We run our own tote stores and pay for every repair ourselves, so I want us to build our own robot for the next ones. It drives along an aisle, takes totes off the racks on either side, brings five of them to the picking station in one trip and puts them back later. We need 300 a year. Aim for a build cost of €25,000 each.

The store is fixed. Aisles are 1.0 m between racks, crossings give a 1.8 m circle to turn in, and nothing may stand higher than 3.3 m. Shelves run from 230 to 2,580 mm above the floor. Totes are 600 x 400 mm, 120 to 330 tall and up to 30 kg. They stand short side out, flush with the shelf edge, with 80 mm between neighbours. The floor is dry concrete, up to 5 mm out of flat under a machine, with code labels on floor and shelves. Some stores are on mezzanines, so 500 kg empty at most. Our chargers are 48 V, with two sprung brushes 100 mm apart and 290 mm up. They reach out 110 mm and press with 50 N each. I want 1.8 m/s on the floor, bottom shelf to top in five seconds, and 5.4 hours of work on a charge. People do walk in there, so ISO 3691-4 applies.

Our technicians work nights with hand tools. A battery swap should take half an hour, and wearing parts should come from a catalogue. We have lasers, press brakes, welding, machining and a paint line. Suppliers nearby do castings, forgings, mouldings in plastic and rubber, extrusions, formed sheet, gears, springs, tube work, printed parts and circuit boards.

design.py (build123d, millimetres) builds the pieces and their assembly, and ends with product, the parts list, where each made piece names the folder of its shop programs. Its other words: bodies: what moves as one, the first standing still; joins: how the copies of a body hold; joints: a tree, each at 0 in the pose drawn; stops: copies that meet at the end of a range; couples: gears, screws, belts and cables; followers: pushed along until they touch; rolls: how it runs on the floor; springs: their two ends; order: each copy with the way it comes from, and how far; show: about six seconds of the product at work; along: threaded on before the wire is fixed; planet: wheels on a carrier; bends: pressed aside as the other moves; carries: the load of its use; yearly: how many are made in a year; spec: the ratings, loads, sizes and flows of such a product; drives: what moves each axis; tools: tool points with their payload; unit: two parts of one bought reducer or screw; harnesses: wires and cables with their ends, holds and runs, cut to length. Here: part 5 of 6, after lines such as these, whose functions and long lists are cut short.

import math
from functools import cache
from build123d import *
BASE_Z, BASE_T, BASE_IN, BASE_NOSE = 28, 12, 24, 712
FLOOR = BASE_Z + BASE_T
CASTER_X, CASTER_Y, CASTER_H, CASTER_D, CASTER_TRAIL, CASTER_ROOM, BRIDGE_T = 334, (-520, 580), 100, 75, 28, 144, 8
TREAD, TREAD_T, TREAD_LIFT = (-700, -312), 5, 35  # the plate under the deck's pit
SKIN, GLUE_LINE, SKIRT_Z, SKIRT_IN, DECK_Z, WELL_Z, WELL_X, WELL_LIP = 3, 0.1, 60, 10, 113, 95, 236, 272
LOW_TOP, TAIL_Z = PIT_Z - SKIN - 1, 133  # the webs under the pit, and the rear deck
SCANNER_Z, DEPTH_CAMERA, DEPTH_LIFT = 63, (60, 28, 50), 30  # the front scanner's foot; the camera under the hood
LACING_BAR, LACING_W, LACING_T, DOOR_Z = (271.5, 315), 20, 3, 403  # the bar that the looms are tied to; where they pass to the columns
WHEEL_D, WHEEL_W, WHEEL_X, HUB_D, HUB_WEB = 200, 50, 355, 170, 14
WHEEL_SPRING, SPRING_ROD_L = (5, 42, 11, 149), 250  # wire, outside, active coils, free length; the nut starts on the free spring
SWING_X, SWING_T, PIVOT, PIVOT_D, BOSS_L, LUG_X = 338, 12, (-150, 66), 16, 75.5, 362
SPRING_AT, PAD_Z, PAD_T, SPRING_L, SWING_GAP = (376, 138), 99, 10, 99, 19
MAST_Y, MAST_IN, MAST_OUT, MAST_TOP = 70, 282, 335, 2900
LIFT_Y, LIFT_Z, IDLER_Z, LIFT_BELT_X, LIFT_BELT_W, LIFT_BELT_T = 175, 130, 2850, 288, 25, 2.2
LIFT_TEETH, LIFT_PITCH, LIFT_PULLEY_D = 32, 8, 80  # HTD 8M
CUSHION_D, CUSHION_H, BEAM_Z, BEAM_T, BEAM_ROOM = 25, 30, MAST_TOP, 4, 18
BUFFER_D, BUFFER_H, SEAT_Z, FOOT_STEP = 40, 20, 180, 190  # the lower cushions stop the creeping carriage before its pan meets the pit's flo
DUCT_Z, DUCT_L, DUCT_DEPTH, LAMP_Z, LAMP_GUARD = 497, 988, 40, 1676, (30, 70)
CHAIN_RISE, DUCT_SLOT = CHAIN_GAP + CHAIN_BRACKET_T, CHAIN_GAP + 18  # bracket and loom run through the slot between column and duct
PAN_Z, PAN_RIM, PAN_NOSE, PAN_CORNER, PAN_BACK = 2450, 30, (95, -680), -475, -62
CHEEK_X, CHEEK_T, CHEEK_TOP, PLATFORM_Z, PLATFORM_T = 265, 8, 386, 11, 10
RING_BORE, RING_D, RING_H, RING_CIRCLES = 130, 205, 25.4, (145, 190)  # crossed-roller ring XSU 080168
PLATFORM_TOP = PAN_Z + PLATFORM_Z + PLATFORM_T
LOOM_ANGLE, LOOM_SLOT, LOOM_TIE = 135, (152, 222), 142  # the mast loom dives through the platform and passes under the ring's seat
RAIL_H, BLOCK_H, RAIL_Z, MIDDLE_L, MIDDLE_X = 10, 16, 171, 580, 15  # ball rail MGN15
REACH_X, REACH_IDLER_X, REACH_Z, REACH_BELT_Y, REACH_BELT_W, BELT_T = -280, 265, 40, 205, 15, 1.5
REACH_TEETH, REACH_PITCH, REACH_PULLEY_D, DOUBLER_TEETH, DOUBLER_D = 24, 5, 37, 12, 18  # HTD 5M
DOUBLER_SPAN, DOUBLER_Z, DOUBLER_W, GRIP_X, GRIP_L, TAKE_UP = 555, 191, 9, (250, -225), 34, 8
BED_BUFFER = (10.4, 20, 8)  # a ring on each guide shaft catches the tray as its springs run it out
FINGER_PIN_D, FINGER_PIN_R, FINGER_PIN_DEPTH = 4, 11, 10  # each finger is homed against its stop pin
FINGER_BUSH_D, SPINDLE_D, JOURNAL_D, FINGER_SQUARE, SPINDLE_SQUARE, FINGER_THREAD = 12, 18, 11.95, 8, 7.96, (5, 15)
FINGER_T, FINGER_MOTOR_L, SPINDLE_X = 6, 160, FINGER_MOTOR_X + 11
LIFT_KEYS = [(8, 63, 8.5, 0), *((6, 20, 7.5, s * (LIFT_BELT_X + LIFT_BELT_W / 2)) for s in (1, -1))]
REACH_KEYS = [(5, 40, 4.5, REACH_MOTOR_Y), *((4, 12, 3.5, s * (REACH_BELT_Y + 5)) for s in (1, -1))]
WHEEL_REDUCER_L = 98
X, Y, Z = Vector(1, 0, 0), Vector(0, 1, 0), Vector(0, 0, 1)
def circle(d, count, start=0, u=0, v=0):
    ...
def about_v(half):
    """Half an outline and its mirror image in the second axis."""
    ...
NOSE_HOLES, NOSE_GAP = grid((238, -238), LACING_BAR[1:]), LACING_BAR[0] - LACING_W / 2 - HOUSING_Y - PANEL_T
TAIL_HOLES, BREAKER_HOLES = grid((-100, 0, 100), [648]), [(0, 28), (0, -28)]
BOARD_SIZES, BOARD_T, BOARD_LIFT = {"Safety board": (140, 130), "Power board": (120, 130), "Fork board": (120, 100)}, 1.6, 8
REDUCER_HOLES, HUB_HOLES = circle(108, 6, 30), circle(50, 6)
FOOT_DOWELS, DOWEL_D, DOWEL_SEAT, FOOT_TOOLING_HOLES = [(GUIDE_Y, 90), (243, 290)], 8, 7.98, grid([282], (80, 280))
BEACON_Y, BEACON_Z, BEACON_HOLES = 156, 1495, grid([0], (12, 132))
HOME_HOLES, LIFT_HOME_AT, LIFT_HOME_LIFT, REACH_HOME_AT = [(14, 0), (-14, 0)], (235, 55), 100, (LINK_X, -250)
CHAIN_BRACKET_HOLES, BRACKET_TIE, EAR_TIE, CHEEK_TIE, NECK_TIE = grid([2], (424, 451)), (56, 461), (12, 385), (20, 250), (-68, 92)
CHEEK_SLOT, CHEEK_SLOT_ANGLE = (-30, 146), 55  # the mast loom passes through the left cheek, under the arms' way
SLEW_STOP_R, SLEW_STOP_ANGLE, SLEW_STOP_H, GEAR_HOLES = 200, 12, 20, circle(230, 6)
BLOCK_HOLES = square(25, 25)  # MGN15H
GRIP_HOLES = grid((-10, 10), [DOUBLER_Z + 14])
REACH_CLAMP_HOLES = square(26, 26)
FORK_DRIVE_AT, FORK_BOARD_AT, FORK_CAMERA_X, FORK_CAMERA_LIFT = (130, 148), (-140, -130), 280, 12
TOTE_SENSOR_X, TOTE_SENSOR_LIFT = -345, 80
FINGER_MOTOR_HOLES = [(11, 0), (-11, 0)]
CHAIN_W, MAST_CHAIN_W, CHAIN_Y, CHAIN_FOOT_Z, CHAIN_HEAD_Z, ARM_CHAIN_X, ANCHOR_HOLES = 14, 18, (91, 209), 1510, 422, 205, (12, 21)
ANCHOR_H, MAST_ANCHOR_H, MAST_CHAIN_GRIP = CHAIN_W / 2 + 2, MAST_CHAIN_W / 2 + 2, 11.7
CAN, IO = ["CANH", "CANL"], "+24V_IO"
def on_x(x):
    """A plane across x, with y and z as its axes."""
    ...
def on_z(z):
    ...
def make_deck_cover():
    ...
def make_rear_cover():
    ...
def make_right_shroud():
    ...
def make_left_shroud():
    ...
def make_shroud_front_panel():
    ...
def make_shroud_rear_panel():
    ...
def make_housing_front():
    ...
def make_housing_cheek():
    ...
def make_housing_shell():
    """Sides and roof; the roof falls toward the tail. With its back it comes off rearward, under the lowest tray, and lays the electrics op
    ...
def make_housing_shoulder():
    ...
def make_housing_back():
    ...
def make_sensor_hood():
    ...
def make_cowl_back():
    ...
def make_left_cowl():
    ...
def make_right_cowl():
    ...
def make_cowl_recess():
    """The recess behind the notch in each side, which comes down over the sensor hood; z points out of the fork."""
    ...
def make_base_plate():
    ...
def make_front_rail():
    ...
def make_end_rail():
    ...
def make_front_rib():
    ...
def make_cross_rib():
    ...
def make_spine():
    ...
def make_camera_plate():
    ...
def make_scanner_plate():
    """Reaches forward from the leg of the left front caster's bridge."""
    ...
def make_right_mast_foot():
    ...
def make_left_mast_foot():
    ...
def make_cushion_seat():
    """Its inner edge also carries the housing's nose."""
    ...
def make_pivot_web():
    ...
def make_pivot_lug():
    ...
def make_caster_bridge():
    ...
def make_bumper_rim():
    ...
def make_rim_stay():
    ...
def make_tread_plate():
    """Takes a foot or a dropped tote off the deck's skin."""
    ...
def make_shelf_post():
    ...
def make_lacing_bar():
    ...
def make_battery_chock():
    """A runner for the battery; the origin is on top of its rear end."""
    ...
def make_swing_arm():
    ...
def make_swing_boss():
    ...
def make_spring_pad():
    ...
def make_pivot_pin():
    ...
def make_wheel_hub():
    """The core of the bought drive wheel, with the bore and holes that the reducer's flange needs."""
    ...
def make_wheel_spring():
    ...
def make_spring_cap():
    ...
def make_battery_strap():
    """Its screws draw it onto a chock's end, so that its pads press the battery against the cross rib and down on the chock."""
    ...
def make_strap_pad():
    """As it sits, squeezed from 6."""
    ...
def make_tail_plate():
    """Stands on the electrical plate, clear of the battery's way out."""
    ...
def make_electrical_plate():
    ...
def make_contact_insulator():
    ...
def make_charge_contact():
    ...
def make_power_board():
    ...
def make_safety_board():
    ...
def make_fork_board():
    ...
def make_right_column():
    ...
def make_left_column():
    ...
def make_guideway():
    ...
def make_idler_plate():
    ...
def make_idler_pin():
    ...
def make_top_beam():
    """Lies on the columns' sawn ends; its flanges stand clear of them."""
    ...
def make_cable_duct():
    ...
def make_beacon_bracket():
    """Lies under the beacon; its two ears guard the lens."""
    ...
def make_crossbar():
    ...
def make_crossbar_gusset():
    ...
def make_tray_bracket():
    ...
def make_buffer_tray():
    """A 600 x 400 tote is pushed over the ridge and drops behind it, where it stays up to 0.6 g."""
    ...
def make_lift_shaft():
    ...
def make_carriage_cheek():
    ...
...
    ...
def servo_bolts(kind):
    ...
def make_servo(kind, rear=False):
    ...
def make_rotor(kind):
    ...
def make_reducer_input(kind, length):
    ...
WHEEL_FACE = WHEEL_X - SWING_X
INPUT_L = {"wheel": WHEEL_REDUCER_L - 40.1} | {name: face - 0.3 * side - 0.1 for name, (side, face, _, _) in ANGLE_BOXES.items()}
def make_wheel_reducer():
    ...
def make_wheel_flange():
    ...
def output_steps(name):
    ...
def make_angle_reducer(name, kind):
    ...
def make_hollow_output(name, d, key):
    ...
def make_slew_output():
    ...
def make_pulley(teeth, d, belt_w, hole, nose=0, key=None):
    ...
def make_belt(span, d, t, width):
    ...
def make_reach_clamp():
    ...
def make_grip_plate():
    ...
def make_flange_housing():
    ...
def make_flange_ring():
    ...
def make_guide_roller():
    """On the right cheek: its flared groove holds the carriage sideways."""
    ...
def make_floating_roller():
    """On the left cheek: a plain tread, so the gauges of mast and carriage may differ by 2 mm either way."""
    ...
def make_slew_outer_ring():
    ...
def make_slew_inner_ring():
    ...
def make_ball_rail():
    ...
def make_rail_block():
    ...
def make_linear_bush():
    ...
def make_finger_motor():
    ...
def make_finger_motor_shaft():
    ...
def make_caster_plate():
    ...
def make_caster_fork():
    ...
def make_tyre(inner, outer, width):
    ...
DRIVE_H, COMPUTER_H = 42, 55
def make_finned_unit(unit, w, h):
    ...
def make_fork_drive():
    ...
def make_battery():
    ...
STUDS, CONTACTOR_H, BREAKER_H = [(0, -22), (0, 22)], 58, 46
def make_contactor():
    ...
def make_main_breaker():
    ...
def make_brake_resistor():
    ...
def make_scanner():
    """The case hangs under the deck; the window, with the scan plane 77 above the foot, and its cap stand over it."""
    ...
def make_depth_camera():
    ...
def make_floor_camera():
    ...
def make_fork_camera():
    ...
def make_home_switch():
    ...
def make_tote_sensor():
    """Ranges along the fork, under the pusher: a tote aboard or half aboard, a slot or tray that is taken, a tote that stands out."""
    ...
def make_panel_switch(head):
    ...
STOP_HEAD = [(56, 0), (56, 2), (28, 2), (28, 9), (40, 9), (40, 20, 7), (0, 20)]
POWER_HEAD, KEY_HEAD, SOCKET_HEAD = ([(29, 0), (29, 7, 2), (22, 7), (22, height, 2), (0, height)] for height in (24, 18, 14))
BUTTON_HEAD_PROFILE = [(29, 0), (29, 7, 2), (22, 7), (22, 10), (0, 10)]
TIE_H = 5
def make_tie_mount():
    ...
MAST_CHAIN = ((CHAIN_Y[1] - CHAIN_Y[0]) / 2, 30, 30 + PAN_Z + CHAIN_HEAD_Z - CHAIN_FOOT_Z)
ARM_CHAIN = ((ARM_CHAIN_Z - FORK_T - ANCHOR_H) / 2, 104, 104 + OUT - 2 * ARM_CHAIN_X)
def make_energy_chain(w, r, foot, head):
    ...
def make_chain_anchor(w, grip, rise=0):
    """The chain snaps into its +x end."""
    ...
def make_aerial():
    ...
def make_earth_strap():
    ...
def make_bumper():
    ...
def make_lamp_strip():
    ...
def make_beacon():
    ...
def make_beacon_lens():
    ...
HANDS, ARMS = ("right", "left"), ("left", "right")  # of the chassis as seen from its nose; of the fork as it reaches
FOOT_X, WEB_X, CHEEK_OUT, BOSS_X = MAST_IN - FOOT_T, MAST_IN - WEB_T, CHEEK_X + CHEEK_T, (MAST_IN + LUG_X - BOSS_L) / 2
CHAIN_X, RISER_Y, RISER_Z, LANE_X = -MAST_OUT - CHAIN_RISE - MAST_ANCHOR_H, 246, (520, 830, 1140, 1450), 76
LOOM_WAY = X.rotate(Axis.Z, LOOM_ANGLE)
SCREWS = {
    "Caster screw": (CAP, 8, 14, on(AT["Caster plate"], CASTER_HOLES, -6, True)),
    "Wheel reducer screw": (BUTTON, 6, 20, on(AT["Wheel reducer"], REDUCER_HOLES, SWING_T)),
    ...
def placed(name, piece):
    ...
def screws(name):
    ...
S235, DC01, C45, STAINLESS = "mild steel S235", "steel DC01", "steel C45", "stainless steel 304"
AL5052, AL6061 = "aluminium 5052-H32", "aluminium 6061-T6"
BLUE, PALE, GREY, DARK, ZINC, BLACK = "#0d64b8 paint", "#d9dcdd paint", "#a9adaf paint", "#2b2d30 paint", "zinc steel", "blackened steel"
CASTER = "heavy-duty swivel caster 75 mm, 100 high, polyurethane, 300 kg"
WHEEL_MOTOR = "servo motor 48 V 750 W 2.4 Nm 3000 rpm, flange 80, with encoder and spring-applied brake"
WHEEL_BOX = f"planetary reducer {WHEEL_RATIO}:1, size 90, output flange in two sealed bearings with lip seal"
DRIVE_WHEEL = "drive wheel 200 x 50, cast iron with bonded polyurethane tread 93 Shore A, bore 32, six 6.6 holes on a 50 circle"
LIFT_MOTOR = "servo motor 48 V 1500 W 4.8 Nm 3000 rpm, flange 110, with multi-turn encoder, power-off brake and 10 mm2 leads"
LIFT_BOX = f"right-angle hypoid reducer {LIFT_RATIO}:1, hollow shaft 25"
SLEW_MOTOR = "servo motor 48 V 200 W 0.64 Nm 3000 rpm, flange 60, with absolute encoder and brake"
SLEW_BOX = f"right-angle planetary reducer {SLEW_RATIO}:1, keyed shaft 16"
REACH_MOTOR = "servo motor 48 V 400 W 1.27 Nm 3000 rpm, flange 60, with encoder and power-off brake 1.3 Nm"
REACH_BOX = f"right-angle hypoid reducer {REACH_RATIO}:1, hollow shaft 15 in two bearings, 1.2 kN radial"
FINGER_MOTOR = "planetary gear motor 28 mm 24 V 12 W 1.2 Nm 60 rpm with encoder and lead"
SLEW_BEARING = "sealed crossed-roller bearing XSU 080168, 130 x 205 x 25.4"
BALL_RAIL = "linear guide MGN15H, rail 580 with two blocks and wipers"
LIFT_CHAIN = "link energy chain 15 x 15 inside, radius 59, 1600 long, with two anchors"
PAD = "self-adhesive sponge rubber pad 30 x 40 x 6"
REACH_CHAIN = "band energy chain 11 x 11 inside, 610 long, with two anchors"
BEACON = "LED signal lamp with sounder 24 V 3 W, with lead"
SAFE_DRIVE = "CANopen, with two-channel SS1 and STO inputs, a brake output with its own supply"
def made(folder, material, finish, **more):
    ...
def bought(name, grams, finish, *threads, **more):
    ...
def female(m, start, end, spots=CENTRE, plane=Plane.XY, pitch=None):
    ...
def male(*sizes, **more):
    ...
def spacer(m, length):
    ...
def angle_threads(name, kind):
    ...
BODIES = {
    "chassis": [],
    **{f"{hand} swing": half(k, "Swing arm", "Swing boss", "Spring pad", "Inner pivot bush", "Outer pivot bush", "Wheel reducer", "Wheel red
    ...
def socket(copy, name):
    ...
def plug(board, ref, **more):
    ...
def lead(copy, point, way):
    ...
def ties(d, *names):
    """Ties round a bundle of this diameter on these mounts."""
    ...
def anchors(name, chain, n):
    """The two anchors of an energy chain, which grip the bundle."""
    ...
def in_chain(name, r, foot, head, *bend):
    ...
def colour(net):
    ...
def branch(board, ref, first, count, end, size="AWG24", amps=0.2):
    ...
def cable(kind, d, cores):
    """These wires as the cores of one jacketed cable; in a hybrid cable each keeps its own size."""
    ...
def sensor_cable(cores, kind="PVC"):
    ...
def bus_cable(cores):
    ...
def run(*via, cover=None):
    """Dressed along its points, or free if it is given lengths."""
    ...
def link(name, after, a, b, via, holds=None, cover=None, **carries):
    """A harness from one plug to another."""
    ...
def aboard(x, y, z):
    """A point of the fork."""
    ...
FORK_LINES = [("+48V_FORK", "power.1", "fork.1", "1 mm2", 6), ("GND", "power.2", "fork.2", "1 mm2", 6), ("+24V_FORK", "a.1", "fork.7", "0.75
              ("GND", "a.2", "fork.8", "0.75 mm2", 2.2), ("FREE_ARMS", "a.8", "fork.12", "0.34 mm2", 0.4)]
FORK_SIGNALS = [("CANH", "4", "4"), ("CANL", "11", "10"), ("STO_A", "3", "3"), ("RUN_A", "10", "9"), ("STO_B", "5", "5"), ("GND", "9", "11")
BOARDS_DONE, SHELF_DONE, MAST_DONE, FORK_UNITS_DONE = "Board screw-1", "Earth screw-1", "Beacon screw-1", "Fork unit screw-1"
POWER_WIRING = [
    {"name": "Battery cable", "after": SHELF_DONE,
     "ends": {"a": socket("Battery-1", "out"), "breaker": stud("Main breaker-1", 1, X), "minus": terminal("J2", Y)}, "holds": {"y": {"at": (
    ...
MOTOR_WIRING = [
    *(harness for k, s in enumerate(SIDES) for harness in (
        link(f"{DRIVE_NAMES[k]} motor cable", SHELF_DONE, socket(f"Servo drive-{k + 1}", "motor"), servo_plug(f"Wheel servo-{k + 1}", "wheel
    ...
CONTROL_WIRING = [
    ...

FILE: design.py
    link("Right beacon lead", MAST_DONE, plug("Safety", "J11"), lead("Beacon-1", (34, 60, 6), X),
         [(12, 532, 352), (150, 448, 346), (160, 436, 280), "hub", (150, 392, 284), (148, 388, 392), (225, 280, DOOR_Z), "right door", (342, 266, DOOR_Z + 4), (343, 247, 460),
          *(f"right riser {n}" for n in range(1, 5)), (342, 242, BEACON_Z + 58)],
         ties(4, "hub", "right door", *(f"right riser {n}" for n in range(1, 5))), cables=sensor_cable(branch("Safety", "J11", 1, 2, "b"))),
]
FORK_WIRING = [
    {"name": "Mast loom", "after": "Platform screw-1",
     "ends": {"a": plug("Safety", "J7"), "power": plug("Power", "J7"), "fork": plug("Fork", "J1", fitted_in_place=True), "beacon": lead("Beacon-2", (-34, 60, 6), -X),
              "y": {"by": "strip", "at": (-110, 450, 370), "along": -Y},
              "tails": {"by": "strip", "body": "lift", "at": (*on_loom(244), PLATFORM_TOP + TIE_H + 5), "along": -LOOM_WAY}},  # loose cores take the twist of the slew
     "holds": anchors("chain", "Mast chain", 1) | ties(11, "left door", *(f"left riser {n}" for n in range(1, 5))) | ties(10, "platform 1", "platform 2", "turret")
     | {"bracket": {"tie": "Chain bracket-1", "at": (-MAST_OUT - CHAIN_RISE - 6, BRACKET_TIE[0], PAN_Z + BRACKET_TIE[1]), "along": Y},
        "seat": {"tie": "Carriage platform-1", "at": (*on_loom(LOOM_TIE), PAN_Z + PLATFORM_Z - 4.5), "along": LOOM_WAY},
        "ear": {"tie": "Carriage cheek-2", "at": (-CHEEK_OUT - 6, EAR_TIE[0], PAN_Z + EAR_TIE[1]), "along": Z},
        "cheek": {"tie": "Carriage cheek-2", "at": (-CHEEK_OUT - 6, CHEEK_TIE[0], PAN_Z + CHEEK_TIE[1]), "along": Z},
        "neck": {"tie": "Carriage cheek-2", "at": (6 - CHEEK_X, NECK_TIE[0], PAN_Z + NECK_TIE[1]), "along": Z + Y / 4}},
     "runs": [run("a", 165, (-100, 510, 362), "y"), run("power", (48, 602, 372), (-100, 505, 372), "y"),
              run("y", 305, (-130, 390, 378), (-225, 278, DOOR_Z), "left door", 170, (-344, 272, DOOR_Z + 4), (-348, 249, 465),
                  "left riser 1", 310, "left riser 2", 310, "left riser 3", 310, "left riser 4"),
              run("left riser 4", (-341, 242, BEACON_Z + 58), "beacon"),
              run("left riser 4", 315, (-349, RISER_Y + 8, CHAIN_FOOT_Z + 62), (CHAIN_X, 228, CHAIN_FOOT_Z + 90), (CHAIN_X, CHAIN_Y[1] - 8, CHAIN_FOOT_Z + 62), "chain foot"),
              in_chain("chain", *MAST_CHAIN, *((CHAIN_X, y, CHAIN_FOOT_Z - sum(MAST_CHAIN[:2])) for y in CHAIN_Y[::-1])),
              run("chain head", 60, (CHAIN_X, CHAIN_Y[0] - 8, PAN_Z + CHAIN_HEAD_Z + 30), "bracket"),
              run("bracket", 150, (-329, 10, PAN_Z + 458), (-285, 10, PAN_Z + 430), "ear", 136, "cheek", 190, (-279, 2, PAN_Z + 192),
                  (-CHEEK_X - CHEEK_T / 2, CHEEK_SLOT[0], PAN_Z + CHEEK_SLOT[1]), "neck", 89, (-256, -78, PAN_Z + 44), "platform 1", cover="sleeve"),
              run("platform 1", 140, "platform 2", 14, "tails"),
              run("tails", 107, "seat", 354, (*on_loom(55), PAN_Z + 8), aboard(10, -10, -10), aboard(-20, -15, 40), aboard(-75, 0, 35), "turret", cover="braid"),
              run("turret", 95, aboard(-170, -2, 20), "fork", cover="braid")],
     "cables": [{"kind": "5x0.75 hybrid chain cable", "d": 7, "from": "y", "to": "tails",
                 "cores": [[net, str(k), str(k), f"{colour(net)} {size}", amps] for k, (net, _, _, size, amps) in enumerate(FORK_LINES, 1)]},
                {"kind": "6x0.14 screened twisted-pair robot cable", "d": 5, "from": "a", "to": "fork", "cores": [[net, a, b, colour(net), 0.05] for net, a, b in FORK_SIGNALS]},
                *sensor_cable([[IO, "a.7", "beacon.1", "AWG26", 0.2], ["BEACON", "a.14", "beacon.2", "AWG26", 0.2]])],
     "wires": [[net, *ends, f"{size} flex {colour(net)}", amps] for k, (net, start, end, size, amps) in enumerate(FORK_LINES, 1)
               for ends in ((start, f"y.{k}"), (f"tails.{k}", end))]},
    link("Fork drive feed", FORK_UNITS_DONE, plug("Fork", "J2"), socket("Fork drive-1", "supply"),
         [aboard(-140, -40, 26), aboard(-138, 0, 34), aboard(-130, 45, 26), aboard(-80, 92, 18), "feed", aboard(30, 90, 22), aboard(70, 55, 26), aboard(114, 55, 32)],
         ties(8, "feed"), "braid", wires=branch("Fork", "J2", 1, 2, "b", "AWG16 flex", 6) + branch("Fork", "J2", 1, 10, "b", "AWG22 flex", 0.6)[2:]),
    link("Reach home lead", FORK_UNITS_DONE, plug("Fork", "J4"), lead("Reach home switch-1", (0, 0, 0), -Z),
         [aboard(-195, -135, 66), aboard(-223, -160, 62), aboard(-223, -185, 11), aboard(-223, -248, 11)],
         cables=cable("3x0.25 PUR cable", 3.5, branch("Fork", "J4", 1, 3, "b", amps=0.02))),
    link("Tote sensor lead", FORK_UNITS_DONE, plug("Fork", "J5"), lead("Tote sensor-1", (0, 0, 0), -Z),
         [aboard(-192, -100, 52), aboard(-203, -62, 40), aboard(-215, -4, 16), "tote", aboard(-342, 0, 18)], ties(4, "tote"),
         cables=cable("3x0.25 PUR cable", 3.5, branch("Fork", "J5", 1, 3, "b", amps=0.05))),
    {"name": "Fork loom", "after": "Arm chain-2",
     "ends": {"a": plug("Fork", "J3"), "camera": lead("Fork camera-1", (-14, 0, 9), -X),
              **{arm: lead(f"Finger motor-{n}", (0, 0, -FINGER_MOTOR_L), -Z) for n, arm in enumerate(ARMS, 1)}},
     "holds": ties(9, "fork 1", "fork 2") | ties(5, "fork 3", "left arm", "right arm") | anchors("left chain", "Arm chain", 1) | anchors("right chain", "Arm chain", 2),
     "runs": [run("a", 110, aboard(-110, -121, 64), aboard(-88, -116, 60), aboard(-72, -114, 24), "fork 1", 175, "fork 2"),
              run("fork 2", 208, aboard(225, -95, 15), aboard(240, -10, 17 + FORK_CAMERA_LIFT), "camera"),
              run("fork 2", 306, aboard(215, -92, 14), "fork 3", 140, aboard(236, 175, 13), aboard(244, 234, 16), "left chain foot"),
              run("fork 2", 240, aboard(225, -116, 14), aboard(236, -170, 13), aboard(244, -234, 16), "right chain foot"),
              *(r for arm in ARMS for r in (in_chain(f"{arm} chain", *ARM_CHAIN), run(f"{arm} chain head", 157, f"{arm} arm", 125, arm)))],
     "cables": sum((sensor_cable(branch("Fork", "J3", *pins, amps=0.5), "flex") for pins in ((1, 6, "left"), (7, 6, "right"))),
                   bus_cable(branch("Fork", "J3", 13, 4, "camera")))},
]
HARNESSES = [*POWER_WIRING, *MOTOR_WIRING, *CONTROL_WIRING, *FORK_WIRING]

if __name__ == "__main__":
    assembly = Compound(children=[
        *placed("Base plate", make_base_plate()),  # Base plate
        *placed("Front rail", make_front_rail()),  # Front rail
        *placed("End rail", make_end_rail()),  # End rail
        *placed("Front rib", make_front_rib()),  # Front rib
        *placed("Cross rib", make_cross_rib()),  # Cross rib
        *placed("Spine", make_spine()),  # Spine
        *placed("Right mast foot", make_right_mast_foot()),  # Right mast foot
        *placed("Left mast foot", make_left_mast_foot()),  # Left mast foot
        *placed("Camera plate", make_camera_plate()),  # Camera plate
        *placed("Scanner plate", make_scanner_plate()),  # Scanner plate
        *placed("Cushion seat", make_cushion_seat()),  # Cushion seat
        *placed("Pivot web", make_pivot_web()),  # Pivot web
        *placed("Pivot lug", make_pivot_lug()),  # Pivot lug
        *placed("Caster bridge", make_caster_bridge()),  # Caster bridge
        *placed("Bumper rim", make_bumper_rim()),  # Bumper rim
        *placed("Rim stay", make_rim_stay()),  # Rim stay
        *placed("Shelf post", make_shelf_post()),  # Shelf post
        *placed("Battery chock", make_battery_chock()),  # Battery chock
        *placed("Lacing bar", make_lacing_bar()),  # Lacing bar
        *placed("Tail plate", make_tail_plate()),  # Tail plate
        *placed("Swing arm", make_swing_arm()),  # Swing arm
        *placed("Swing boss", make_swing_boss()),  # Swing boss
        *placed("Spring pad", make_spring_pad()),  # Spring pad
        *placed("Caster plate", make_caster_plate()),  # Caster plate
        *placed("Caster fork", make_caster_fork()),  # Caster fork
        *placed("Caster wheel", make_tyre(12 + 2 * PLAY, CASTER_D, 34 - 2 * PLAY)),  # Caster wheel
        *placed("Inner pivot bush", make_bush(PIVOT_D, 2, 22)),  # Inner pivot bush
        *placed("Outer pivot bush", make_bush(PIVOT_D, 2, 22)),  # Outer pivot bush
        *placed("Pivot pin", make_pivot_pin()),  # Pivot pin
        *placed("Pivot clip", make_e_clip()),  # Pivot clip
        *placed("Idler clip", make_e_clip()),  # Idler clip
        *placed("Wheel reducer", make_wheel_reducer()),  # Wheel reducer
        *placed("Wheel flange", make_wheel_flange()),  # Wheel flange
        *placed("Wheel input", make_reducer_input("wheel", INPUT_L["wheel"])),  # Wheel input
        *placed("Wheel servo", make_servo("wheel")),  # Wheel servo
        *placed("Wheel rotor", make_rotor("wheel")),  # Wheel rotor
        *placed("Wheel hub", make_wheel_hub()),  # Wheel hub
        *placed("Tyre", make_tyre(HUB_D + PLAY, WHEEL_D, WHEEL_W)),  # Tyre
        *placed("Spring rod", make_rod(12, -SPRING_ROD_L, 0)),  # Spring rod
        *placed("Droop stop", make_ring(12.4, 26, PAD_Z - SWING_GAP - FLOOR)),  # Droop stop
        *placed("Bump stop", make_ring(12.4, 26, SPRING_L - SWING_GAP)),  # Bump stop
        *placed("Wheel spring", make_wheel_spring()),  # Wheel spring
        *placed("Spring cap", make_spring_cap()),  # Spring cap
        *placed("Preload nut", make_nut(12, 18, 14.4)),  # Preload nut
        *placed("Lift shaft", make_lift_shaft()),  # Lift shaft
        *placed("Lift shaft key", make_key(*LIFT_KEYS[0])),  # Lift shaft key
        *placed("Lift pulley key", make_key(*LIFT_KEYS[1])),  # Lift pulley key
        *placed("Lift reducer", make_angle_reducer("lift", "lift")),  # Lift reducer
        *placed("Lift output", make_hollow_output("lift", 25, LIFT_KEYS[0])),  # Lift output
        *placed("Lift input", make_reducer_input("lift", INPUT_L["lift"])),  # Lift input
        *placed("Lift servo", make_servo("lift")),  # Lift servo
        *placed("Lift rotor", make_rotor("lift")),  # Lift rotor
        *placed("Flange housing", make_flange_housing()),  # Flange housing
        *placed("Flange ring", make_flange_ring()),  # Flange ring
        *placed("Flange washer", make_ring(13, 24, 2.5)),  # Flange washer
        *placed("Lift pulley", make_pulley(LIFT_TEETH, LIFT_PULLEY_D, LIFT_BELT_W, 22, key=LIFT_KEYS[1])),  # Lift pulley
        *placed("Lift end washer", make_ring(6.6, 30, 3)),  # Lift end washer
        *placed("Pinion washer", make_ring(6.6, 30, 3)),  # Pinion washer
        *placed("Right column", make_right_column()),  # Right column
        *placed("Left column", make_left_column()),  # Left column
        *placed("Mast dowel", make_rod(DOWEL_D, 0, 20)),  # Mast dowel
        *placed("Guideway", make_guideway()),  # Guideway
        *placed("Slew stop", make_cushion(CUSHION_D, SLEW_STOP_H, 6)),  # Slew stop
        *placed("Slew dog", make_cushion(CUSHION_D, SLEW_STOP_H, 6)),  # Slew dog
        *placed("Lower cushion", make_cushion(BUFFER_D, BUFFER_H, 8)),  # Lower cushion
        *placed("Upper cushion", make_cushion(CUSHION_D, CUSHION_H, 6)),  # Upper cushion
        *placed("Lift home switch", make_home_switch()),  # Lift home switch
        *placed("Lift home spacer", make_spacer(4, LIFT_HOME_LIFT)),  # Lift home spacer
        *placed("Reach home switch", make_home_switch()),  # Reach home switch
        *placed("Idler plate", make_idler_plate()),  # Idler plate
        *placed("Idler pin", make_idler_pin()),  # Idler pin
        *placed("Idler washer", make_ring(8.4, 21, 4)),  # Idler washer
        *placed("Lift idler", make_pulley(LIFT_TEETH, LIFT_PULLEY_D, LIFT_BELT_W, 15)),  # Lift idler
        *placed("Lift belt", make_belt(IDLER_Z - LIFT_Z, LIFT_PULLEY_D, LIFT_BELT_T, LIFT_BELT_W)),  # Lift belt
        *placed("Top beam", make_top_beam()),  # Top beam
        *placed("Duct spacer", make_spacer(5, DUCT_DEPTH)),  # Duct spacer
        *placed("Cable duct", make_cable_duct()),  # Cable duct
        *placed("Beacon bracket", make_beacon_bracket()),  # Beacon bracket
        *placed("Beacon", make_beacon()),  # Beacon
        *placed("Beacon lens", make_beacon_lens()),  # Beacon lens
        *placed("Crossbar", make_crossbar()),  # Crossbar
        *placed("Crossbar gusset", make_crossbar_gusset()),  # Crossbar gusset
        *placed("Tray bracket", make_tray_bracket()),  # Tray bracket
        *placed("Buffer tray", make_buffer_tray()),  # Buffer tray
        *placed("Battery", make_battery()),  # Battery
        *placed("Battery strap", make_battery_strap()),  # Battery strap
        *placed("Strap pad", make_strap_pad()),  # Strap pad
        *placed("Side pad", make_strap_pad()),  # Side pad
        *placed("Electrical plate", make_electrical_plate()),  # Electrical plate
        *placed("Servo drive", make_finned_unit("Servo drive", 90, DRIVE_H)),  # Servo drive
        *placed("Lift drive", make_finned_unit("Lift drive", 90, DRIVE_H)),  # Lift drive
        *placed("Computer", make_finned_unit("Computer", 120, COMPUTER_H)),  # Computer
        *placed("Converter", make_finned_unit("Converter", 70, DRIVE_H)),  # Converter
        *placed("Contactor", make_contactor()),  # Contactor
        *placed("Main breaker", make_main_breaker()),  # Main breaker
        *placed("Stud nut", make_nut(6, 10, 5.2)),  # Stud nut
        *placed("Tie mount", make_tie_mount()),  # Tie mount
        *placed("Safety board", make_safety_board()),  # Safety board
        *placed("Power board", make_power_board()),  # Power board
        *placed("Fork board", make_fork_board()),  # Fork board
        *placed("Board spacer", make_spacer(3, BOARD_LIFT)),  # Board spacer
        *placed("Brake resistor", make_brake_resistor()),  # Brake resistor
        *placed("Floor camera", make_floor_camera()),  # Floor camera
        *placed("Depth camera", make_depth_camera()),  # Depth camera
        *placed("Depth camera spacer", make_spacer(4, DEPTH_LIFT)),  # Depth camera spacer
        *placed("Home switch spacer", make_spacer(4, 25)),  # Home switch spacer
        *placed("Rear scanner spacer", make_spacer(4, 40)),  # Rear scanner spacer
        *placed("Scanner", make_scanner()),  # Scanner
        *placed("Contact insulator", make_contact_insulator()),  # Contact insulator
        *placed("Charge contact", make_charge_contact()),  # Charge contact
        *placed("Insulator washer", make_ring(6.4, 12, 1.6)),  # Insulator washer
        *placed("Contact washer", make_ring(6.4, 12, 1.6)),  # Contact washer
        *placed("Earth strap", make_earth_strap()),  # Earth strap
        *placed("Bumper", make_bumper()),  # Bumper
        *placed("Deck cover", make_deck_cover()),  # Deck cover
        *placed("Rear cover", make_rear_cover()),  # Rear cover
        *placed("Right shroud", make_right_shroud()),  # Right shroud
        *placed("Left shroud", make_left_shroud()),  # Left shroud
        *placed("Shroud front panel", make_shroud_front_panel()),  # Shroud front panel
        *placed("Shroud rear panel", make_shroud_rear_panel()),  # Shroud rear panel
        *placed("Deck spacer", make_spacer(5, DECK_Z - SKIN - FLOOR)),  # Deck spacer
        *placed("Tail spacer", make_spacer(5, TAIL_Z - SKIN - FLOOR)),  # Tail spacer
        *placed("Tread spacer", make_spacer(5, TREAD_LIFT)),  # Tread spacer
        *placed("Tread plate", make_tread_plate()),  # Tread plate
        *placed("Nose spacer", make_spacer(5, NOSE_GAP)),  # Nose spacer
        *placed("Tower spacer", make_spacer(5, 90)),  # Tower spacer
        *placed("Arch spacer", make_spacer(5, 55)),  # Arch spacer
        *placed("Stop button", make_panel_switch(STOP_HEAD)),  # Stop button
        *placed("Power switch", make_panel_switch(POWER_HEAD)),  # Power switch
        *placed("Release key", make_panel_switch(KEY_HEAD)),  # Release key
        *placed("Service socket", make_panel_switch(SOCKET_HEAD)),  # Service socket
        *placed("Push button", make_panel_switch(BUTTON_HEAD_PROFILE)),  # Push button
        *placed("Panel nut", make_nut(22, 27, 5)),  # Panel nut
        *placed("Lamp strip", make_lamp_strip()),  # Lamp strip
        *placed("Aerial", make_aerial()),  # Aerial
        *placed("Aerial nut", make_nut(12, 17, 4)),  # Aerial nut
        *placed("Housing front", make_housing_front()),  # Housing front
        *placed("Housing cheek", make_housing_cheek()),  # Housing cheek
        *placed("Housing shell", make_housing_shell()),  # Housing shell
        *placed("Housing shoulder", make_housing_shoulder()),  # Housing shoulder
        *placed("Housing back", make_housing_back()),  # Housing back
        *placed("Sensor hood", make_sensor_hood()),  # Sensor hood
        *placed("Hood nut", make_clinch_nut()),  # Hood nut
        *placed("Carriage cheek", make_carriage_cheek()),  # Carriage cheek
        *placed("Carriage platform", make_carriage_platform()),  # Carriage platform
        *placed("Carriage pan", make_carriage_pan()),  # Carriage pan
        *placed("Buffer pad", make_buffer_pad()),  # Buffer pad
        *placed("Guide roller", make_guide_roller()),  # Guide roller
        *placed("Floating roller", make_floating_roller()),  # Floating roller
        *placed("Roller nut", make_nut(10, 16, 8.4)),  # Roller nut
        *placed("Belt block", make_belt_block()),  # Belt block
        *placed("Lift clamp plate", make_lift_clamp_plate()),  # Lift clamp plate
        *placed("Chain bracket", make_chain_bracket()),  # Chain bracket
        *placed("Mast chain", make_energy_chain(MAST_CHAIN_W, *MAST_CHAIN)),  # Mast chain
        *placed("Mast chain foot", make_chain_anchor(MAST_CHAIN_W, MAST_CHAIN_GRIP, CHAIN_RISE)),  # Mast chain foot
        *placed("Mast chain head", make_chain_anchor(MAST_CHAIN_W, MAST_CHAIN_GRIP)),  # Mast chain head
        *placed("Arm chain", make_energy_chain(CHAIN_W, *ARM_CHAIN)),  # Arm chain
        *placed("Arm chain foot", make_chain_anchor(CHAIN_W, 4.4)),  # Arm chain foot
        *placed("Arm chain head", make_chain_anchor(CHAIN_W, 4.4)),  # Arm chain head
        *placed("Slew outer ring", make_slew_outer_ring()),  # Slew outer ring
        *placed("Slew inner ring", make_slew_inner_ring()),  # Slew inner ring
        *placed("Slew gear", make_slew_gear()),  # Slew gear
        *placed("Slew pinion", make_slew_pinion()),  # Slew pinion
        *placed("Slew hub", make_slew_hub()),  # Slew hub
        *placed("Fork base", make_fork_base()),  # Fork base
        *placed("Fork wall", make_fork_wall()),  # Fork wall
        *placed("Seam post", make_seam_post()),  # Seam post
        *placed("Bearing post", make_bearing_post()),  # Bearing post
        *placed("Idler post", make_idler_post()),  # Idler post
        *placed("Shaft post", make_shaft_post()),  # Shaft post
        *placed("Shaft saddle", make_shaft_saddle()),  # Shaft saddle
        *placed("Middle arm", make_middle_arm()),  # Middle arm
        *placed("Motor block", make_motor_block()),  # Motor block
        *placed("Slew reducer", make_angle_reducer("slew", "fork")),  # Slew reducer
        *placed("Slew output", make_slew_output()),  # Slew output
        *placed("Slew input", make_reducer_input("fork", INPUT_L["slew"])),  # Slew input
        *placed("Slew servo", make_servo("fork")),  # Slew servo
        *placed("Slew rotor", make_rotor("fork")),  # Slew rotor
        *placed("Reach shaft", make_reach_shaft()),  # Reach shaft
        *placed("Reach shaft key", make_key(*REACH_KEYS[0])),  # Reach shaft key
        *placed("Reach pulley key", make_key(*REACH_KEYS[1])),  # Reach pulley key
        *placed("Reach reducer", make_angle_reducer("reach", "fork")),  # Reach reducer

        *placed("Reach output", make_hollow_output("reach", 15, REACH_KEYS[0])),  # Reach output
        *placed("Reach input", make_reducer_input("fork", INPUT_L["reach"])),  # Reach input
        *placed("Reach servo", make_servo("fork", True)),  # Reach servo
        *placed("Reach rotor", make_rotor("fork")),  # Reach rotor
        *placed("Reach bearing outer", make_ring(15.9, 24, 6)),  # Reach bearing outer
        *placed("Reach bearing inner", make_ring(12, 15.8, 6)),  # Reach bearing inner
        *placed("Reach pulley", make_pulley(REACH_TEETH, REACH_PULLEY_D, REACH_BELT_W, 12.02, 4, REACH_KEYS[1])),  # Reach pulley
        *placed("Reach end washer", make_ring(4.3, 16, 1)),  # Reach end washer
        *placed("Finger washer", make_ring(5.3, 15, 2)),  # Finger washer
        *placed("Reach idler", make_pulley(REACH_TEETH, REACH_PULLEY_D, REACH_BELT_W, 8, 0.9)),  # Reach idler
        *placed("Reach idler axle", make_shoulder_screw(8, 30.1, 6, 11, 13, 5.5)),  # Reach idler axle
        *placed("Reach belt", make_belt(REACH_IDLER_X - REACH_X, REACH_PULLEY_D, BELT_T, REACH_BELT_W)),  # Reach belt
        *placed("Reach clamp", make_reach_clamp()),  # Reach clamp
        *placed("Reach stop", make_cushion(16, 16, 6)),  # Reach stop
        *placed("Fork drive", make_fork_drive()),  # Fork drive
        *placed("Fork camera", make_fork_camera()),  # Fork camera
        *placed("Fork camera spacer", make_spacer(4, FORK_CAMERA_LIFT)),  # Fork camera spacer
        *placed("Tote sensor", make_tote_sensor()),  # Tote sensor
        *placed("Tote sensor spacer", make_spacer(4, TOTE_SENSOR_LIFT)),  # Tote sensor spacer
        *placed("Outer rail", make_ball_rail()),  # Outer rail
        *placed("Inner rail", make_ball_rail()),  # Inner rail
        *placed("Wall block", make_rail_block()),  # Wall block
        *placed("Arm block", make_rail_block()),  # Arm block
        *placed("Connecting plate", make_connecting_plate()),  # Connecting plate
        *placed("Left chain guide", make_left_chain_guide()),  # Left chain guide
        *placed("Right chain guide", make_right_chain_guide()),  # Right chain guide
        *placed("Doubler axle", make_shoulder_screw(5, 25.1, 4, 8, 9, 4)),  # Doubler axle
        *placed("Doubler pulley", make_pulley(DOUBLER_TEETH, DOUBLER_D, DOUBLER_W, 5, 0.9)),  # Doubler pulley
        *placed("Doubler belt", make_belt(DOUBLER_SPAN, DOUBLER_D, BELT_T, DOUBLER_W)),  # Doubler belt
        *placed("Wall grip", make_belt_grip()),  # Wall grip
        *placed("Arm grip", make_belt_grip()),  # Arm grip
        *placed("Tension grip", make_tension_grip()),  # Tension grip
        *placed("Wall grip plate", make_grip_plate()),  # Wall grip plate
        *placed("Arm grip plate", make_grip_plate()),  # Arm grip plate
        *placed("Tension grip plate", make_grip_plate()),  # Tension grip plate
        *placed("Left inner arm", make_left_inner_arm()),  # Left inner arm
        *placed("Right inner arm", make_right_inner_arm()),  # Right inner arm
        *placed("Pusher", make_pusher()),  # Pusher
        *placed("Finger motor", make_finger_motor()),  # Finger motor
        *placed("Finger motor shaft", make_finger_motor_shaft()),  # Finger motor shaft
        *placed("Finger block", make_finger_block()),  # Finger block
        *placed("Finger bush", make_bush(FINGER_BUSH_D, 1, 20)),  # Finger bush
        *placed("Finger stop pin", make_rod(FINGER_PIN_D, 0, 16)),  # Finger stop pin
        *placed("Finger spindle", make_finger_spindle()),  # Finger spindle
        *placed("Finger", make_finger()),  # Finger
        *placed("Sliding tray", make_sliding_tray()),  # Sliding tray
        *placed("Tray rib", make_tray_rib()),  # Tray rib
        *placed("Tray bearer", make_tray_bearer()),  # Tray bearer
        *placed("Linear bush", make_linear_bush()),  # Linear bush
        *placed("Guide shaft", make_guide_shaft()),  # Guide shaft
        *placed("Tray buffer", make_ring(*BED_BUFFER)),  # Tray buffer
        *placed("Tray spring", make_tray_spring()),  # Tray spring
        *placed("Spring lug", make_spring_lug()),  # Spring lug
        *placed("Spring bracket", make_spring_bracket()),  # Spring bracket
        *placed("Fork lid", make_fork_lid()),  # Fork lid
        *placed("Cowl back", make_cowl_back()),  # Cowl back
        *placed("Left cowl", make_left_cowl()),  # Left cowl
        *placed("Right cowl", make_right_cowl()),  # Right cowl
        *placed("Cowl recess", make_cowl_recess()),  # Cowl recess
        *screws("Caster screw"),  # Caster screw
        *screws("Wheel reducer screw"),  # Wheel reducer screw
        *screws("Wheel servo screw"),  # Wheel servo screw
        *screws("Wheel screw"),  # Wheel screw
        *screws("Lift servo screw"),  # Lift servo screw
        *screws("Lift reducer screw"),  # Lift reducer screw
        *screws("Flange screw"),  # Flange screw
        *screws("Flange set screw"),  # Flange set screw
        *screws("Lift pulley screw"),  # Lift pulley screw
        *screws("Mast screw"),  # Mast screw
        *screws("Guideway screw"),  # Guideway screw
        *screws("Idler pin screw"),  # Idler pin screw
        *screws("Idler plate screw"),  # Idler plate screw
        *screws("Tension screw"),  # Tension screw
        *screws("Beam screw"),  # Beam screw
        *screws("Duct screw"),  # Duct screw
        *screws("Beacon screw"),  # Beacon screw
        *screws("Crossbar screw"),  # Crossbar screw
        *screws("Gusset screw"),  # Gusset screw
        *screws("Tray screw"),  # Tray screw
        *screws("Strap screw"),  # Strap screw
        *screws("Tail plate screw"),  # Tail plate screw
        *screws("Breaker screw"),  # Breaker screw
        *screws("Tread screw"),  # Tread screw
        *screws("Nose screw"),  # Nose screw
        *screws("Shelf screw"),  # Shelf screw
        *screws("Unit screw"),  # Unit screw
        *screws("Board screw"),  # Board screw
        *screws("Sensor screw"),  # Sensor screw
        *screws("Insulator screw"),  # Insulator screw
        *screws("Contact screw"),  # Contact screw
        *screws("Terminal screw"),  # Terminal screw
        *screws("Earth screw"),  # Earth screw
        *screws("Deck screw"),  # Deck screw
        *screws("Shroud screw"),  # Shroud screw
        *screws("Housing screw"),  # Housing screw
        *screws("Hood screw"),  # Hood screw
        *screws("Belt block screw"),  # Belt block screw
        *screws("Lift clamp screw"),  # Lift clamp screw
        *screws("Chain bracket screw"),  # Chain bracket screw
        *screws("Chain foot screw"),  # Chain foot screw
        *screws("Anchor screw"),  # Anchor screw
        *screws("Pan screw"),  # Pan screw
        *screws("Platform screw"),  # Platform screw
        *screws("Gear screw"),  # Gear screw
        *screws("Hub screw"),  # Hub screw
        *screws("Fork servo screw"),  # Fork servo screw
        *screws("Fork reducer screw"),  # Fork reducer screw
        *screws("Pinion screw"),  # Pinion screw
        *screws("Fork base screw"),  # Fork base screw
        *screws("Saddle screw"),  # Saddle screw
        *screws("Reach pulley screw"),  # Reach pulley screw
        *screws("Fork unit screw"),  # Fork unit screw
        *screws("Rail screw"),  # Rail screw
        *screws("Wall block screw"),  # Wall block screw
        *screws("Arm block screw"),  # Arm block screw
        *screws("Connecting plate screw"),  # Connecting plate screw
        *screws("Reach clamp screw"),  # Reach clamp screw
        *screws("Wall grip screw"),  # Wall grip screw
        *screws("Arm grip screw"),  # Arm grip screw
        *screws("Tension grip screw"),  # Tension grip screw
        *screws("Jack screw"),  # Jack screw
        *screws("Finger motor screw"),  # Finger motor screw
        *screws("Finger block screw"),  # Finger block screw
        *screws("Spindle set screw"),  # Spindle set screw
        *screws("Finger screw"),  # Finger screw
        *screws("Pusher screw"),  # Pusher screw
        *screws("Bush screw"),  # Bush screw
        *screws("Guide shaft screw"),  # Guide shaft screw
        *screws("Lid screw"),  # Lid screw
        *screws("Cowl side screw"),  # Cowl side screw
        *screws("Cowl screw"),  # Cowl screw
    ])

product = {
    "name": "Tote-handling warehouse robot",
    "yearly": 300,
    "pieces": {
        "Base plate": made("base_plate", S235, DARK, threads=female(12, BASE_T, 0, about_v([SPRING_AT]))),
        "Front rail": made("front_rail", S235, DARK),
        "End rail": made("end_rail", S235, DARK),
        "Front rib": made("front_rib", S235, DARK),
        "Cross rib": made("cross_rib", S235, DARK),
        "Spine": made("spine", S235, DARK),
        "Right mast foot": made("right_mast_foot", S235, DARK),
        "Left mast foot": made("left_mast_foot", S235, DARK),
        "Camera plate": made("camera_plate", S235, DARK),
        "Scanner plate": made("scanner_plate", S235, DARK),
        "Cushion seat": made("cushion_seat", S235, DARK),
        "Pivot web": made("pivot_web", S235, DARK),
        "Pivot lug": made("pivot_lug", S235, DARK),
        "Caster bridge": made("caster_bridge", S235, DARK),
        "Bumper rim": made("bumper_rim", S235, DARK),
        "Rim stay": made("rim_stay", S235, DARK),
        "Shelf post": made("shelf_post", S235, DARK),
        "Battery chock": made("battery_chock", S235, DARK),
        "Lacing bar": made("lacing_bar", S235, DARK),
        "Tail plate": made("tail_plate", S235, ZINC),
        "Swing arm": made("swing_arm", S235, DARK),
        "Swing boss": made("swing_boss", S235, DARK),
        "Spring pad": made("spring_pad", S235, DARK),
        "Caster plate": bought(CASTER, 470, ZINC),
        "Caster fork": bought(CASTER, 370, ZINC),
        "Caster wheel": bought(CASTER, 380, "dark grey plastic"),
        "Inner pivot bush": bought("flanged wrapped bronze bush 16 x 18 x 22", 14, "bronze", material="phosphor bronze"),
        "Outer pivot bush": bought("flanged wrapped bronze bush 16 x 18 x 22", 14, "bronze", material="phosphor bronze"),
        "Pivot pin": made("pivot_pin", C45, BLACK),
        "Pivot clip": {"bought": "DIN6799 12"},
        "Idler clip": {"bought": "DIN6799 12"},
        "Wheel reducer": bought(WHEEL_BOX, 2700, BLACK, female(6, 0, -8, REDUCER_HOLES), female(6, 0, 14, servo_bolts("wheel"), on_z(-WHEEL_REDUCER_L))),
        "Wheel flange": bought(WHEEL_BOX, 1300, "steel", female(6, WHEEL_FACE, WHEEL_FACE - 13, HUB_HOLES)),
        "Wheel input": bought(WHEEL_BOX, 250, "steel"),
        "Wheel servo": bought(WHEEL_MOTOR, 2600, "black paint"),
        "Wheel rotor": bought(WHEEL_MOTOR, 850, "steel"),
        "Wheel hub": bought(DRIVE_WHEEL, 3840, DARK),
        "Tyre": bought(DRIVE_WHEEL, 520, "black rubber", material="TPU"),
        "Spring rod": {"bought": f"ROD M12x{SPRING_ROD_L}"},
        "Droop stop": bought("polyurethane spring sleeve 26 x 12 x 40", 20, "black rubber", material="TPU"),
        "Bump stop": bought("polyurethane spring sleeve 26 x 12 x 80", 40, "black rubber", material="TPU"),
        "Wheel spring": made("wheel_spring", "spring steel", BLACK),
        "Spring cap": made("spring_cap", S235, ZINC),
        "Preload nut": {"bought": "ISO7040 M12"},
        "Lift shaft": made("lift_shaft", C45, BLACK),
        "Lift shaft key": bought("parallel key DIN 6885 A 8 x 7 x 63", 27, "steel"),
        "Lift pulley key": bought("parallel key DIN 6885 A 6 x 6 x 20", 5, "steel"),
        "Lift reducer": bought(LIFT_BOX, 5600, "aluminium", angle_threads("lift", "lift")),
        "Lift output": bought(LIFT_BOX, 1100, "steel"),
        "Lift input": bought(LIFT_BOX, 380, "steel"),
        "Lift servo": bought(LIFT_MOTOR, 5600, "black paint"),
        "Lift rotor": bought(LIFT_MOTOR, 2100, "steel"),
        "Flange housing": bought("two-bolt flanged ball bearing unit UCFL205", 440, "grey paint"),
        "Flange ring": bought("two-bolt flanged ball bearing unit UCFL205", 200, "steel", female(6, 18.5, 12.5, [(0, 31.5)], on_x(0))),
        "Flange washer": {"bought": "ISO7089 M12"},
        "Lift pulley": bought("toothed pulley HTD 32-8M-25, bore 22 with keyway", 980, BLACK),
        "Lift end washer": bought("shaft end washer 6.6 x 30 x 3", 16, ZINC),
        "Pinion washer": bought("shaft end washer 6.6 x 30 x 3", 16, ZINC),
        "Right column": made("right_column", "aluminium 6063-T6", PALE),
        "Left column": made("left_column", "aluminium 6063-T6", PALE),
        "Mast dowel": {"bought": "ISO2338 8x20"},
        "Guideway": made("guideway", C45, "steel"),
        "Slew stop": bought("flanged steel stop pin with polyurethane sleeve 25 x 20, M6 stud", 40, "black rubber", male(6, 0, -8)),
        "Slew dog": bought("flanged steel stop pin with polyurethane sleeve 25 x 20, M6 stud", 40, "black rubber", male(6, 0, -8)),
        "Lower cushion": bought("polyurethane buffer 40 x 20, 80 Shore A, stroke 6, 15 J, with M8 stud", 45, "black rubber", male(8, 0, -8)),
        "Upper cushion": bought("polyurethane buffer 25 x 30 with M6 stud", 24, "black rubber", male(6, 0, -8)),
        "Lift home switch": bought("inductive proximity switch 24 V PNP, range 8 mm, with lead", 25, "black plastic"),
        "Lift home spacer": spacer(4, LIFT_HOME_LIFT),
        "Reach home switch": bought("inductive proximity switch 24 V PNP, range 8 mm, with lead", 25, "black plastic"),
        "Idler plate": made("idler_plate", S235, ZINC),
        "Idler pin": made("idler_pin", C45, BLACK),
        "Idler washer": bought("heavy washer DIN 7349 8.4 x 21 x 4", 9, ZINC),
        "Lift idler": bought("toothed idler HTD 32-8M-25 with two sealed ball bearings, bore 15", 420, "aluminium"),
        "Lift belt": bought("open-ended steel-cord toothed belt HTD 8M-25, 5696 long", 950, "black rubber", material="TPU"),
        "Top beam": made("top_beam", S235, PALE),
        "Duct spacer": spacer(5, DUCT_DEPTH),
        "Cable duct": made("cable_duct", AL5052, PALE),
        "Beacon bracket": made("beacon_bracket", AL5052, PALE),
        "Beacon": bought(BEACON, 260, "black plastic"),
        "Beacon lens": bought(BEACON, 50, "#19c463 plastic"),
        "Crossbar": made("crossbar", S235, GREY),
        "Crossbar gusset": made("crossbar_gusset", S235, GREY),
        "Tray bracket": made("tray_bracket", S235, GREY),
        "Buffer tray": made("buffer_tray", STAINLESS, "stainless steel"),
        "Battery": bought("LiFePO4 battery 48 V 42 Ah with management board, protection, thermistors and precharge", 23000, "black paint"),
        "Battery strap": made("battery_strap", DC01, ZINC),
        "Strap pad": bought(PAD, 4, "black rubber", material="rubber EPDM"),
        "Side pad": bought(PAD, 4, "black rubber", material="rubber EPDM"),
        "Electrical plate": made("electrical_plate", AL5052, "aluminium"),
        "Servo drive": bought(f"servo drive 48 V 25 A, 50 A peak, {SAFE_DRIVE}, a safe speed output for each direction and a passive brake release input", 620, "black paint"),
        "Lift drive": bought(f"servo drive 48 V 40 A, 80 A peak, {SAFE_DRIVE} and a brake chopper", 700, "black paint"),
        "Computer": bought("fanless computer 24 V 25 W with inertial sensor, CAN, four PoE ports and 5 GHz radio", 950, "aluminium"),
        "Converter": bought("DC-DC converter 48 V to 24 V 240 W with input fuse", 560, "aluminium"),
        "Contactor": bought("DC contactor 100 A with mirror contact, coil 24 V 4 W, with lead", 320, "black plastic", male(6, CONTACTOR_H, CONTACTOR_H + 12, STUDS)),
        "Main breaker": bought("lockable DC circuit breaker and isolator 50 A 80 V, for a panel", 160, "black plastic", male(6, BREAKER_H, BREAKER_H + 12, STUDS),
                               female(4, 0, 8, BREAKER_HOLES)),
        "Stud nut": {"bought": "ISO4032 M6"},
        "Tie mount": bought("self-adhesive cable-tie mount 19 x 19", 1, "black plastic", material="PA6"),
        "Safety board": made("safety_board", "FR4", "green plastic"),
        "Power board": made("power_board", "FR4", "green plastic"),
        "Fork board": made("fork_board", "FR4", "green plastic"),
        "Board spacer": spacer(3, BOARD_LIFT),
        "Brake resistor": bought("aluminium-clad braking resistor 5 ohm 100 W with leads", 260, "aluminium"),
        "Floor camera": bought("floor code camera with ring light, field 120 x 80 at 100 mm, PoE 5 W", 240, "black paint"),
        "Depth camera": bought("depth camera for obstacles above and below the scan plane, PoE 4 W, with lead", 130, "black paint"),
        "Depth camera spacer": spacer(4, DEPTH_LIFT),
        "Home switch spacer": spacer(4, 25),
        "Rear scanner spacer": spacer(4, 40),
        "Scanner": bought("safety laser scanner type 3, PL d, 24 V 4 W, 270 degrees, field 3 m, two OSSDs, three field inputs and Ethernet, with leads", 400, "black plastic"),
        "Contact insulator": made("contact_insulator", "acetal (POM)", "black plastic"),
        "Charge contact": made("charge_contact", "copper", "copper"),
        "Insulator washer": {"bought": "ISO7089 M6"},
        "Contact washer": {"bought": "ISO7089 M6"},
        "Earth strap": bought("conductive rubber earthing strap", 12, "black rubber", material="rubber"),
        "Bumper": bought("self-adhesive safety edge 25 x 14, two normally closed channels, with M8 socket", 620, "black rubber", material="rubber EPDM"),
        "Deck cover": made("deck_cover", "ABS", BLUE),
        "Rear cover": made("rear_cover", "ABS", BLUE),
        "Right shroud": made("right_shroud", "ABS", BLUE),
        "Left shroud": made("left_shroud", "ABS", BLUE),
        "Shroud front panel": made("shroud_front_panel", "ABS", BLUE),
        "Shroud rear panel": made("shroud_rear_panel", "ABS", BLUE),
        "Deck spacer": spacer(5, DECK_Z - SKIN - FLOOR),
        "Tail spacer": spacer(5, TAIL_Z - SKIN - FLOOR),
        "Tread spacer": spacer(5, TREAD_LIFT),
        "Tread plate": made("tread_plate", AL5052, "aluminium"),
        "Nose spacer": spacer(5, round(NOSE_GAP)),
        "Tower spacer": spacer(5, 90),
        "Arch spacer": spacer(5, 55),
        "Stop button": bought("emergency stop button 22 mm, two normally closed contacts, 24 V 2 A", 60, "#d0281e plastic", male(22, 0, -14, pitch=1)),
        "Power switch": bought("rotary power switch 22 mm, 24 V 2 A", 80, "black plastic", male(22, 0, -14, pitch=1)),
        "Release key": bought("key switch 22 mm, three positions, sprung to the middle, two normally open and two normally closed contacts, 24 V 3 A", 90, "stainless steel",
                              male(22, 0, -14, pitch=1)),
        "Service socket": bought("two-pole panel socket 22 mm with cap, 24 V 5 A", 25, "black plastic", male(22, 0, -14, pitch=1)),
        "Push button": bought("push button 22 mm, 24 V 2 A", 30, "stainless steel", male(22, 0, -14, pitch=1)),
        "Panel nut": bought("panel nut M22 x 1", 6, ZINC, female(22, 0, 5, pitch=1)),
        "Lamp strip": bought("self-adhesive LED strip lamp 24 V 2 W with socket", 14, "white plastic", material="PC"),
        "Aerial": bought("puck aerial 5 GHz with lead", 40, "black plastic", male(12, 0, -14, pitch=1)),
        "Aerial nut": bought("panel nut M12 x 1", 4, ZINC, female(12, 0, 4, pitch=1)),
        "Housing front": made("housing_front", DC01, BLUE),
        "Housing cheek": made("housing_cheek", DC01, BLUE),
        "Housing shell": made("housing_shell", DC01, BLUE),
        "Housing shoulder": made("housing_shoulder", DC01, BLUE),
        "Housing back": made("housing_back", DC01, BLUE),
        "Sensor hood": made("sensor_hood", DC01, BLUE),
        "Hood nut": {"bought": "CLINCH M4"},
        "Carriage cheek": made("carriage_cheek", S235, PALE),
        "Carriage platform": made("carriage_platform", S235, PALE),
        "Carriage pan": made("carriage_pan", DC01, PALE),
        "Buffer pad": made("buffer_pad", S235, PALE),
        "Guide roller": bought("grooved track roller 40 x 32, sealed, on an eccentric M10 stud", 130, "steel", male(10, -CHEEK_T, -18)),
        "Floating roller": bought("plain track roller 32, sealed, on an eccentric M10 stud", 80, "steel", male(10, -CHEEK_T, -18)),
        "Roller nut": {"bought": "ISO4032 M10"},
        "Belt block": made("belt_block", AL6061, "aluminium"),
        "Lift clamp plate": made("lift_clamp_plate", S235, ZINC),
        "Chain bracket": made("chain_bracket", S235, ZINC),
        "Mast chain": bought(LIFT_CHAIN, 105, "black plastic", material="PA6", flexible=True),
        "Mast chain foot": bought(LIFT_CHAIN, 10, "black plastic", material="PA6"),
        "Mast chain head": bought(LIFT_CHAIN, 6, "black plastic", material="PA6"),
        "Arm chain": bought(REACH_CHAIN, 42, "black plastic", material="PA6", flexible=True),
        "Arm chain foot": bought(REACH_CHAIN, 6, "black plastic", material="PA6"),
        "Arm chain head": bought(REACH_CHAIN, 6, "black plastic", material="PA6"),
        "Slew outer ring": bought(SLEW_BEARING, 1900, "steel", female(8, 0, RING_H, circle(RING_CIRCLES[1], 12))),
        "Slew inner ring": bought(SLEW_BEARING, 1400, "steel", female(8, RING_H, 0, circle(RING_CIRCLES[0], 12))),
        "Slew gear": made("slew_gear", C45, BLACK),
        "Slew pinion": made("slew_pinion", C45, BLACK),
        "Slew hub": made("slew_hub", AL6061, "aluminium"),
        "Fork base": made("fork_base", AL6061, "aluminium"),
        "Fork wall": made("fork_wall", AL6061, "aluminium"),
        "Seam post": made("seam_post", AL6061, "aluminium"),
        "Bearing post": made("bearing_post", AL6061, "aluminium"),
        "Idler post": made("idler_post", AL6061, "aluminium"),
        "Shaft post": made("shaft_post", AL6061, "aluminium"),
        "Shaft saddle": made("shaft_saddle", AL6061, "aluminium"),
        "Middle arm": made("middle_arm", AL6061, "aluminium"),
        "Motor block": made("motor_block", AL6061, "aluminium"),
        "Slew reducer": bought(SLEW_BOX, 1300, "aluminium", angle_threads("slew", "fork")),
        "Slew output": bought(SLEW_BOX, 440, "steel", female(6, 0, -12, plane=on_z(output_steps("slew")[-1][2]))),
        "Slew input": bought(SLEW_BOX, 250, "steel"),
        "Slew servo": bought(SLEW_MOTOR, 1050, "black paint"),
        "Slew rotor": bought(SLEW_MOTOR, 350, "steel"),
        "Reach shaft": made("reach_shaft", C45, BLACK),
        "Reach shaft key": bought("parallel key DIN 6885 A 5 x 5 x 40", 8, "steel"),
        "Reach pulley key": bought("parallel key DIN 6885 A 4 x 4 x 12", 2, "steel"),
        "Reach reducer": bought(REACH_BOX, 1000, "aluminium", angle_threads("reach", "fork")),
        "Reach output": bought(REACH_BOX, 290, "steel"),
        "Reach input": bought(REACH_BOX, 140, "steel"),
        "Reach servo": bought(REACH_MOTOR, 1300, "black paint"),
        "Reach rotor": bought(REACH_MOTOR, 400, "steel"),
        "Reach bearing outer": {"bought": "BEARING 6901"},
        "Reach bearing inner": {"bought": "BEARING 6901"},
        "Reach pulley": bought("toothed pulley HTD 24-5M-15, bore 12 with keyway", 48, "aluminium"),
        "Reach end washer": bought("shaft end washer 4.3 x 16 x 1", 2, ZINC),
        "Finger washer": bought("heavy washer DIN 7349 5.3 x 15 x 2", 2, ZINC),
        "Reach idler": bought("toothed idler HTD 24-5M-15 with sealed ball bearings, bore 8", 60, "aluminium"),
        "Reach idler axle": bought("shoulder screw ISO 7379 8 x 30, M6, 12.9", 19, BLACK, male(6, 0, -11)),
        "Reach belt": bought("toothed belt HTD 1210-5M-15", 70, "black rubber", material="TPU"),
        "Reach clamp": bought("toothed belt clamp plate HTD 5M-15", 24, "aluminium", female(4, 0, -7, REACH_CLAMP_HOLES)),
        "Reach stop": bought("flanged steel stop pin with polyurethane sleeve 16 x 16, M6 stud", 15, "black rubber", male(6, 0, -8)),
        "Fork drive": bought("two-axis servo drive 48 V 2 x 8 A, 24 A peak, CANopen, with two STO inputs, quick-stop input, two brake outputs with their own supply "
                             "and a passive release input for one brake", 520, "black paint"),
        "Fork camera": bought("2D shelf code camera with red ring light, 24 V 4 W, CAN, with lead", 140, "#a8322a paint"),
        "Fork camera spacer": spacer(4, FORK_CAMERA_LIFT),
        "Tote sensor": bought("laser distance sensor 24 V 1 W, 20 to 2000 mm, output 0 to 10 V, with lead", 45, "black plastic"),
        "Tote sensor spacer": spacer(4, TOTE_SENSOR_LIFT),
        "Outer rail": bought(BALL_RAIL, 615, "steel"),
        "Inner rail": bought(BALL_RAIL, 615, "steel"),
        "Wall block": bought(BALL_RAIL, 92, "steel", female(3, BLOCK_H, BLOCK_H - 4.5, BLOCK_HOLES)),
        "Arm block": bought(BALL_RAIL, 92, "steel", female(3, BLOCK_H, BLOCK_H - 4.5, BLOCK_HOLES)),
        "Connecting plate": made("connecting_plate", S235, ZINC),
        "Left chain guide": made("left_chain_guide", S235, ZINC),
        "Right chain guide": made("right_chain_guide", S235, ZINC),
        "Doubler axle": bought("shoulder screw 5 x 25, M4, 12.9", 6, BLACK, male(4, 0, -8)),
        "Doubler pulley": bought("toothed idler HTD 12-5M-9 with needle bearing, bore 5", 10, "aluminium"),
        "Doubler belt": bought("open-ended toothed belt HTD 5M-9, 1160 long", 40, "black rubber", material="TPU"),
        "Wall grip": made("belt_grip", AL6061, "aluminium"),
        "Arm grip": made("belt_grip", AL6061, "aluminium"),
        "Tension grip": made("tension_grip", AL6061, "aluminium"),
        "Wall grip plate": bought("toothed belt clamp plate HTD 5M-9", 18, ZINC, female(3, 0, 4, GRIP_HOLES)),
        "Arm grip plate": bought("toothed belt clamp plate HTD 5M-9", 18, ZINC, female(3, 0, 4, GRIP_HOLES)),
        "Tension grip plate": bought("toothed belt clamp plate HTD 5M-9", 18, ZINC, female(3, 0, 4, GRIP_HOLES)),
        "Left inner arm": made("left_inner_arm", AL6061, "#4a4c52 paint"),
        "Right inner arm": made("right_inner_arm", AL6061, "#4a4c52 paint"),
        "Pusher": made("pusher", AL5052, "aluminium"),
        "Finger motor": bought(FINGER_MOTOR, 290, "steel", female(3, 0, -6, FINGER_MOTOR_HOLES)),
        "Finger motor shaft": bought(FINGER_MOTOR, 12, "steel"),
        "Finger block": made("finger_block", AL6061, "#5aa9cf paint"),
        "Finger bush": bought("flanged wrapped bronze bush 12 x 14 x 20", 9, "bronze", material="phosphor bronze"),
        "Finger stop pin": {"bought": "ISO2338 4x16"},
        "Finger spindle": made("finger_spindle", C45, BLACK),
        "Finger": made("finger", S235, ZINC),
        "Sliding tray": made("sliding_tray", STAINLESS, "stainless steel"),
        "Tray rib": made("tray_rib", STAINLESS, "stainless steel"),
        "Tray bearer": made("tray_bearer", STAINLESS, "stainless steel"),
        "Linear bush": bought("linear ball bush in a block SC10UU", 85, "aluminium"),
        "Guide shaft": made("guide_shaft", "hardened shaft steel", "steel"),
        "Tray buffer": bought("polyurethane spring sleeve 20 x 10 x 8, 80 Shore A", 2, "black rubber", material="TPU"),
        "Tray spring": made("tray_spring", "spring steel", BLACK),
        "Spring lug": made("spring_lug", STAINLESS, "stainless steel"),
        "Spring bracket": made("spring_bracket", S235, ZINC),
        "Fork lid": made("fork_lid", AL6061, BLUE),
        "Cowl back": made("cowl_back", AL5052, BLUE),
        "Left cowl": made("left_cowl", AL5052, BLUE),
        "Right cowl": made("right_cowl", AL5052, BLUE),
        "Cowl recess": made("cowl_recess", AL5052, BLUE),
        **{name: {"bought": f"{standard} M{m}x{length}"} for name, (standard, m, length, _) in SCREWS.items()},
    },
    "bodies": BODIES,
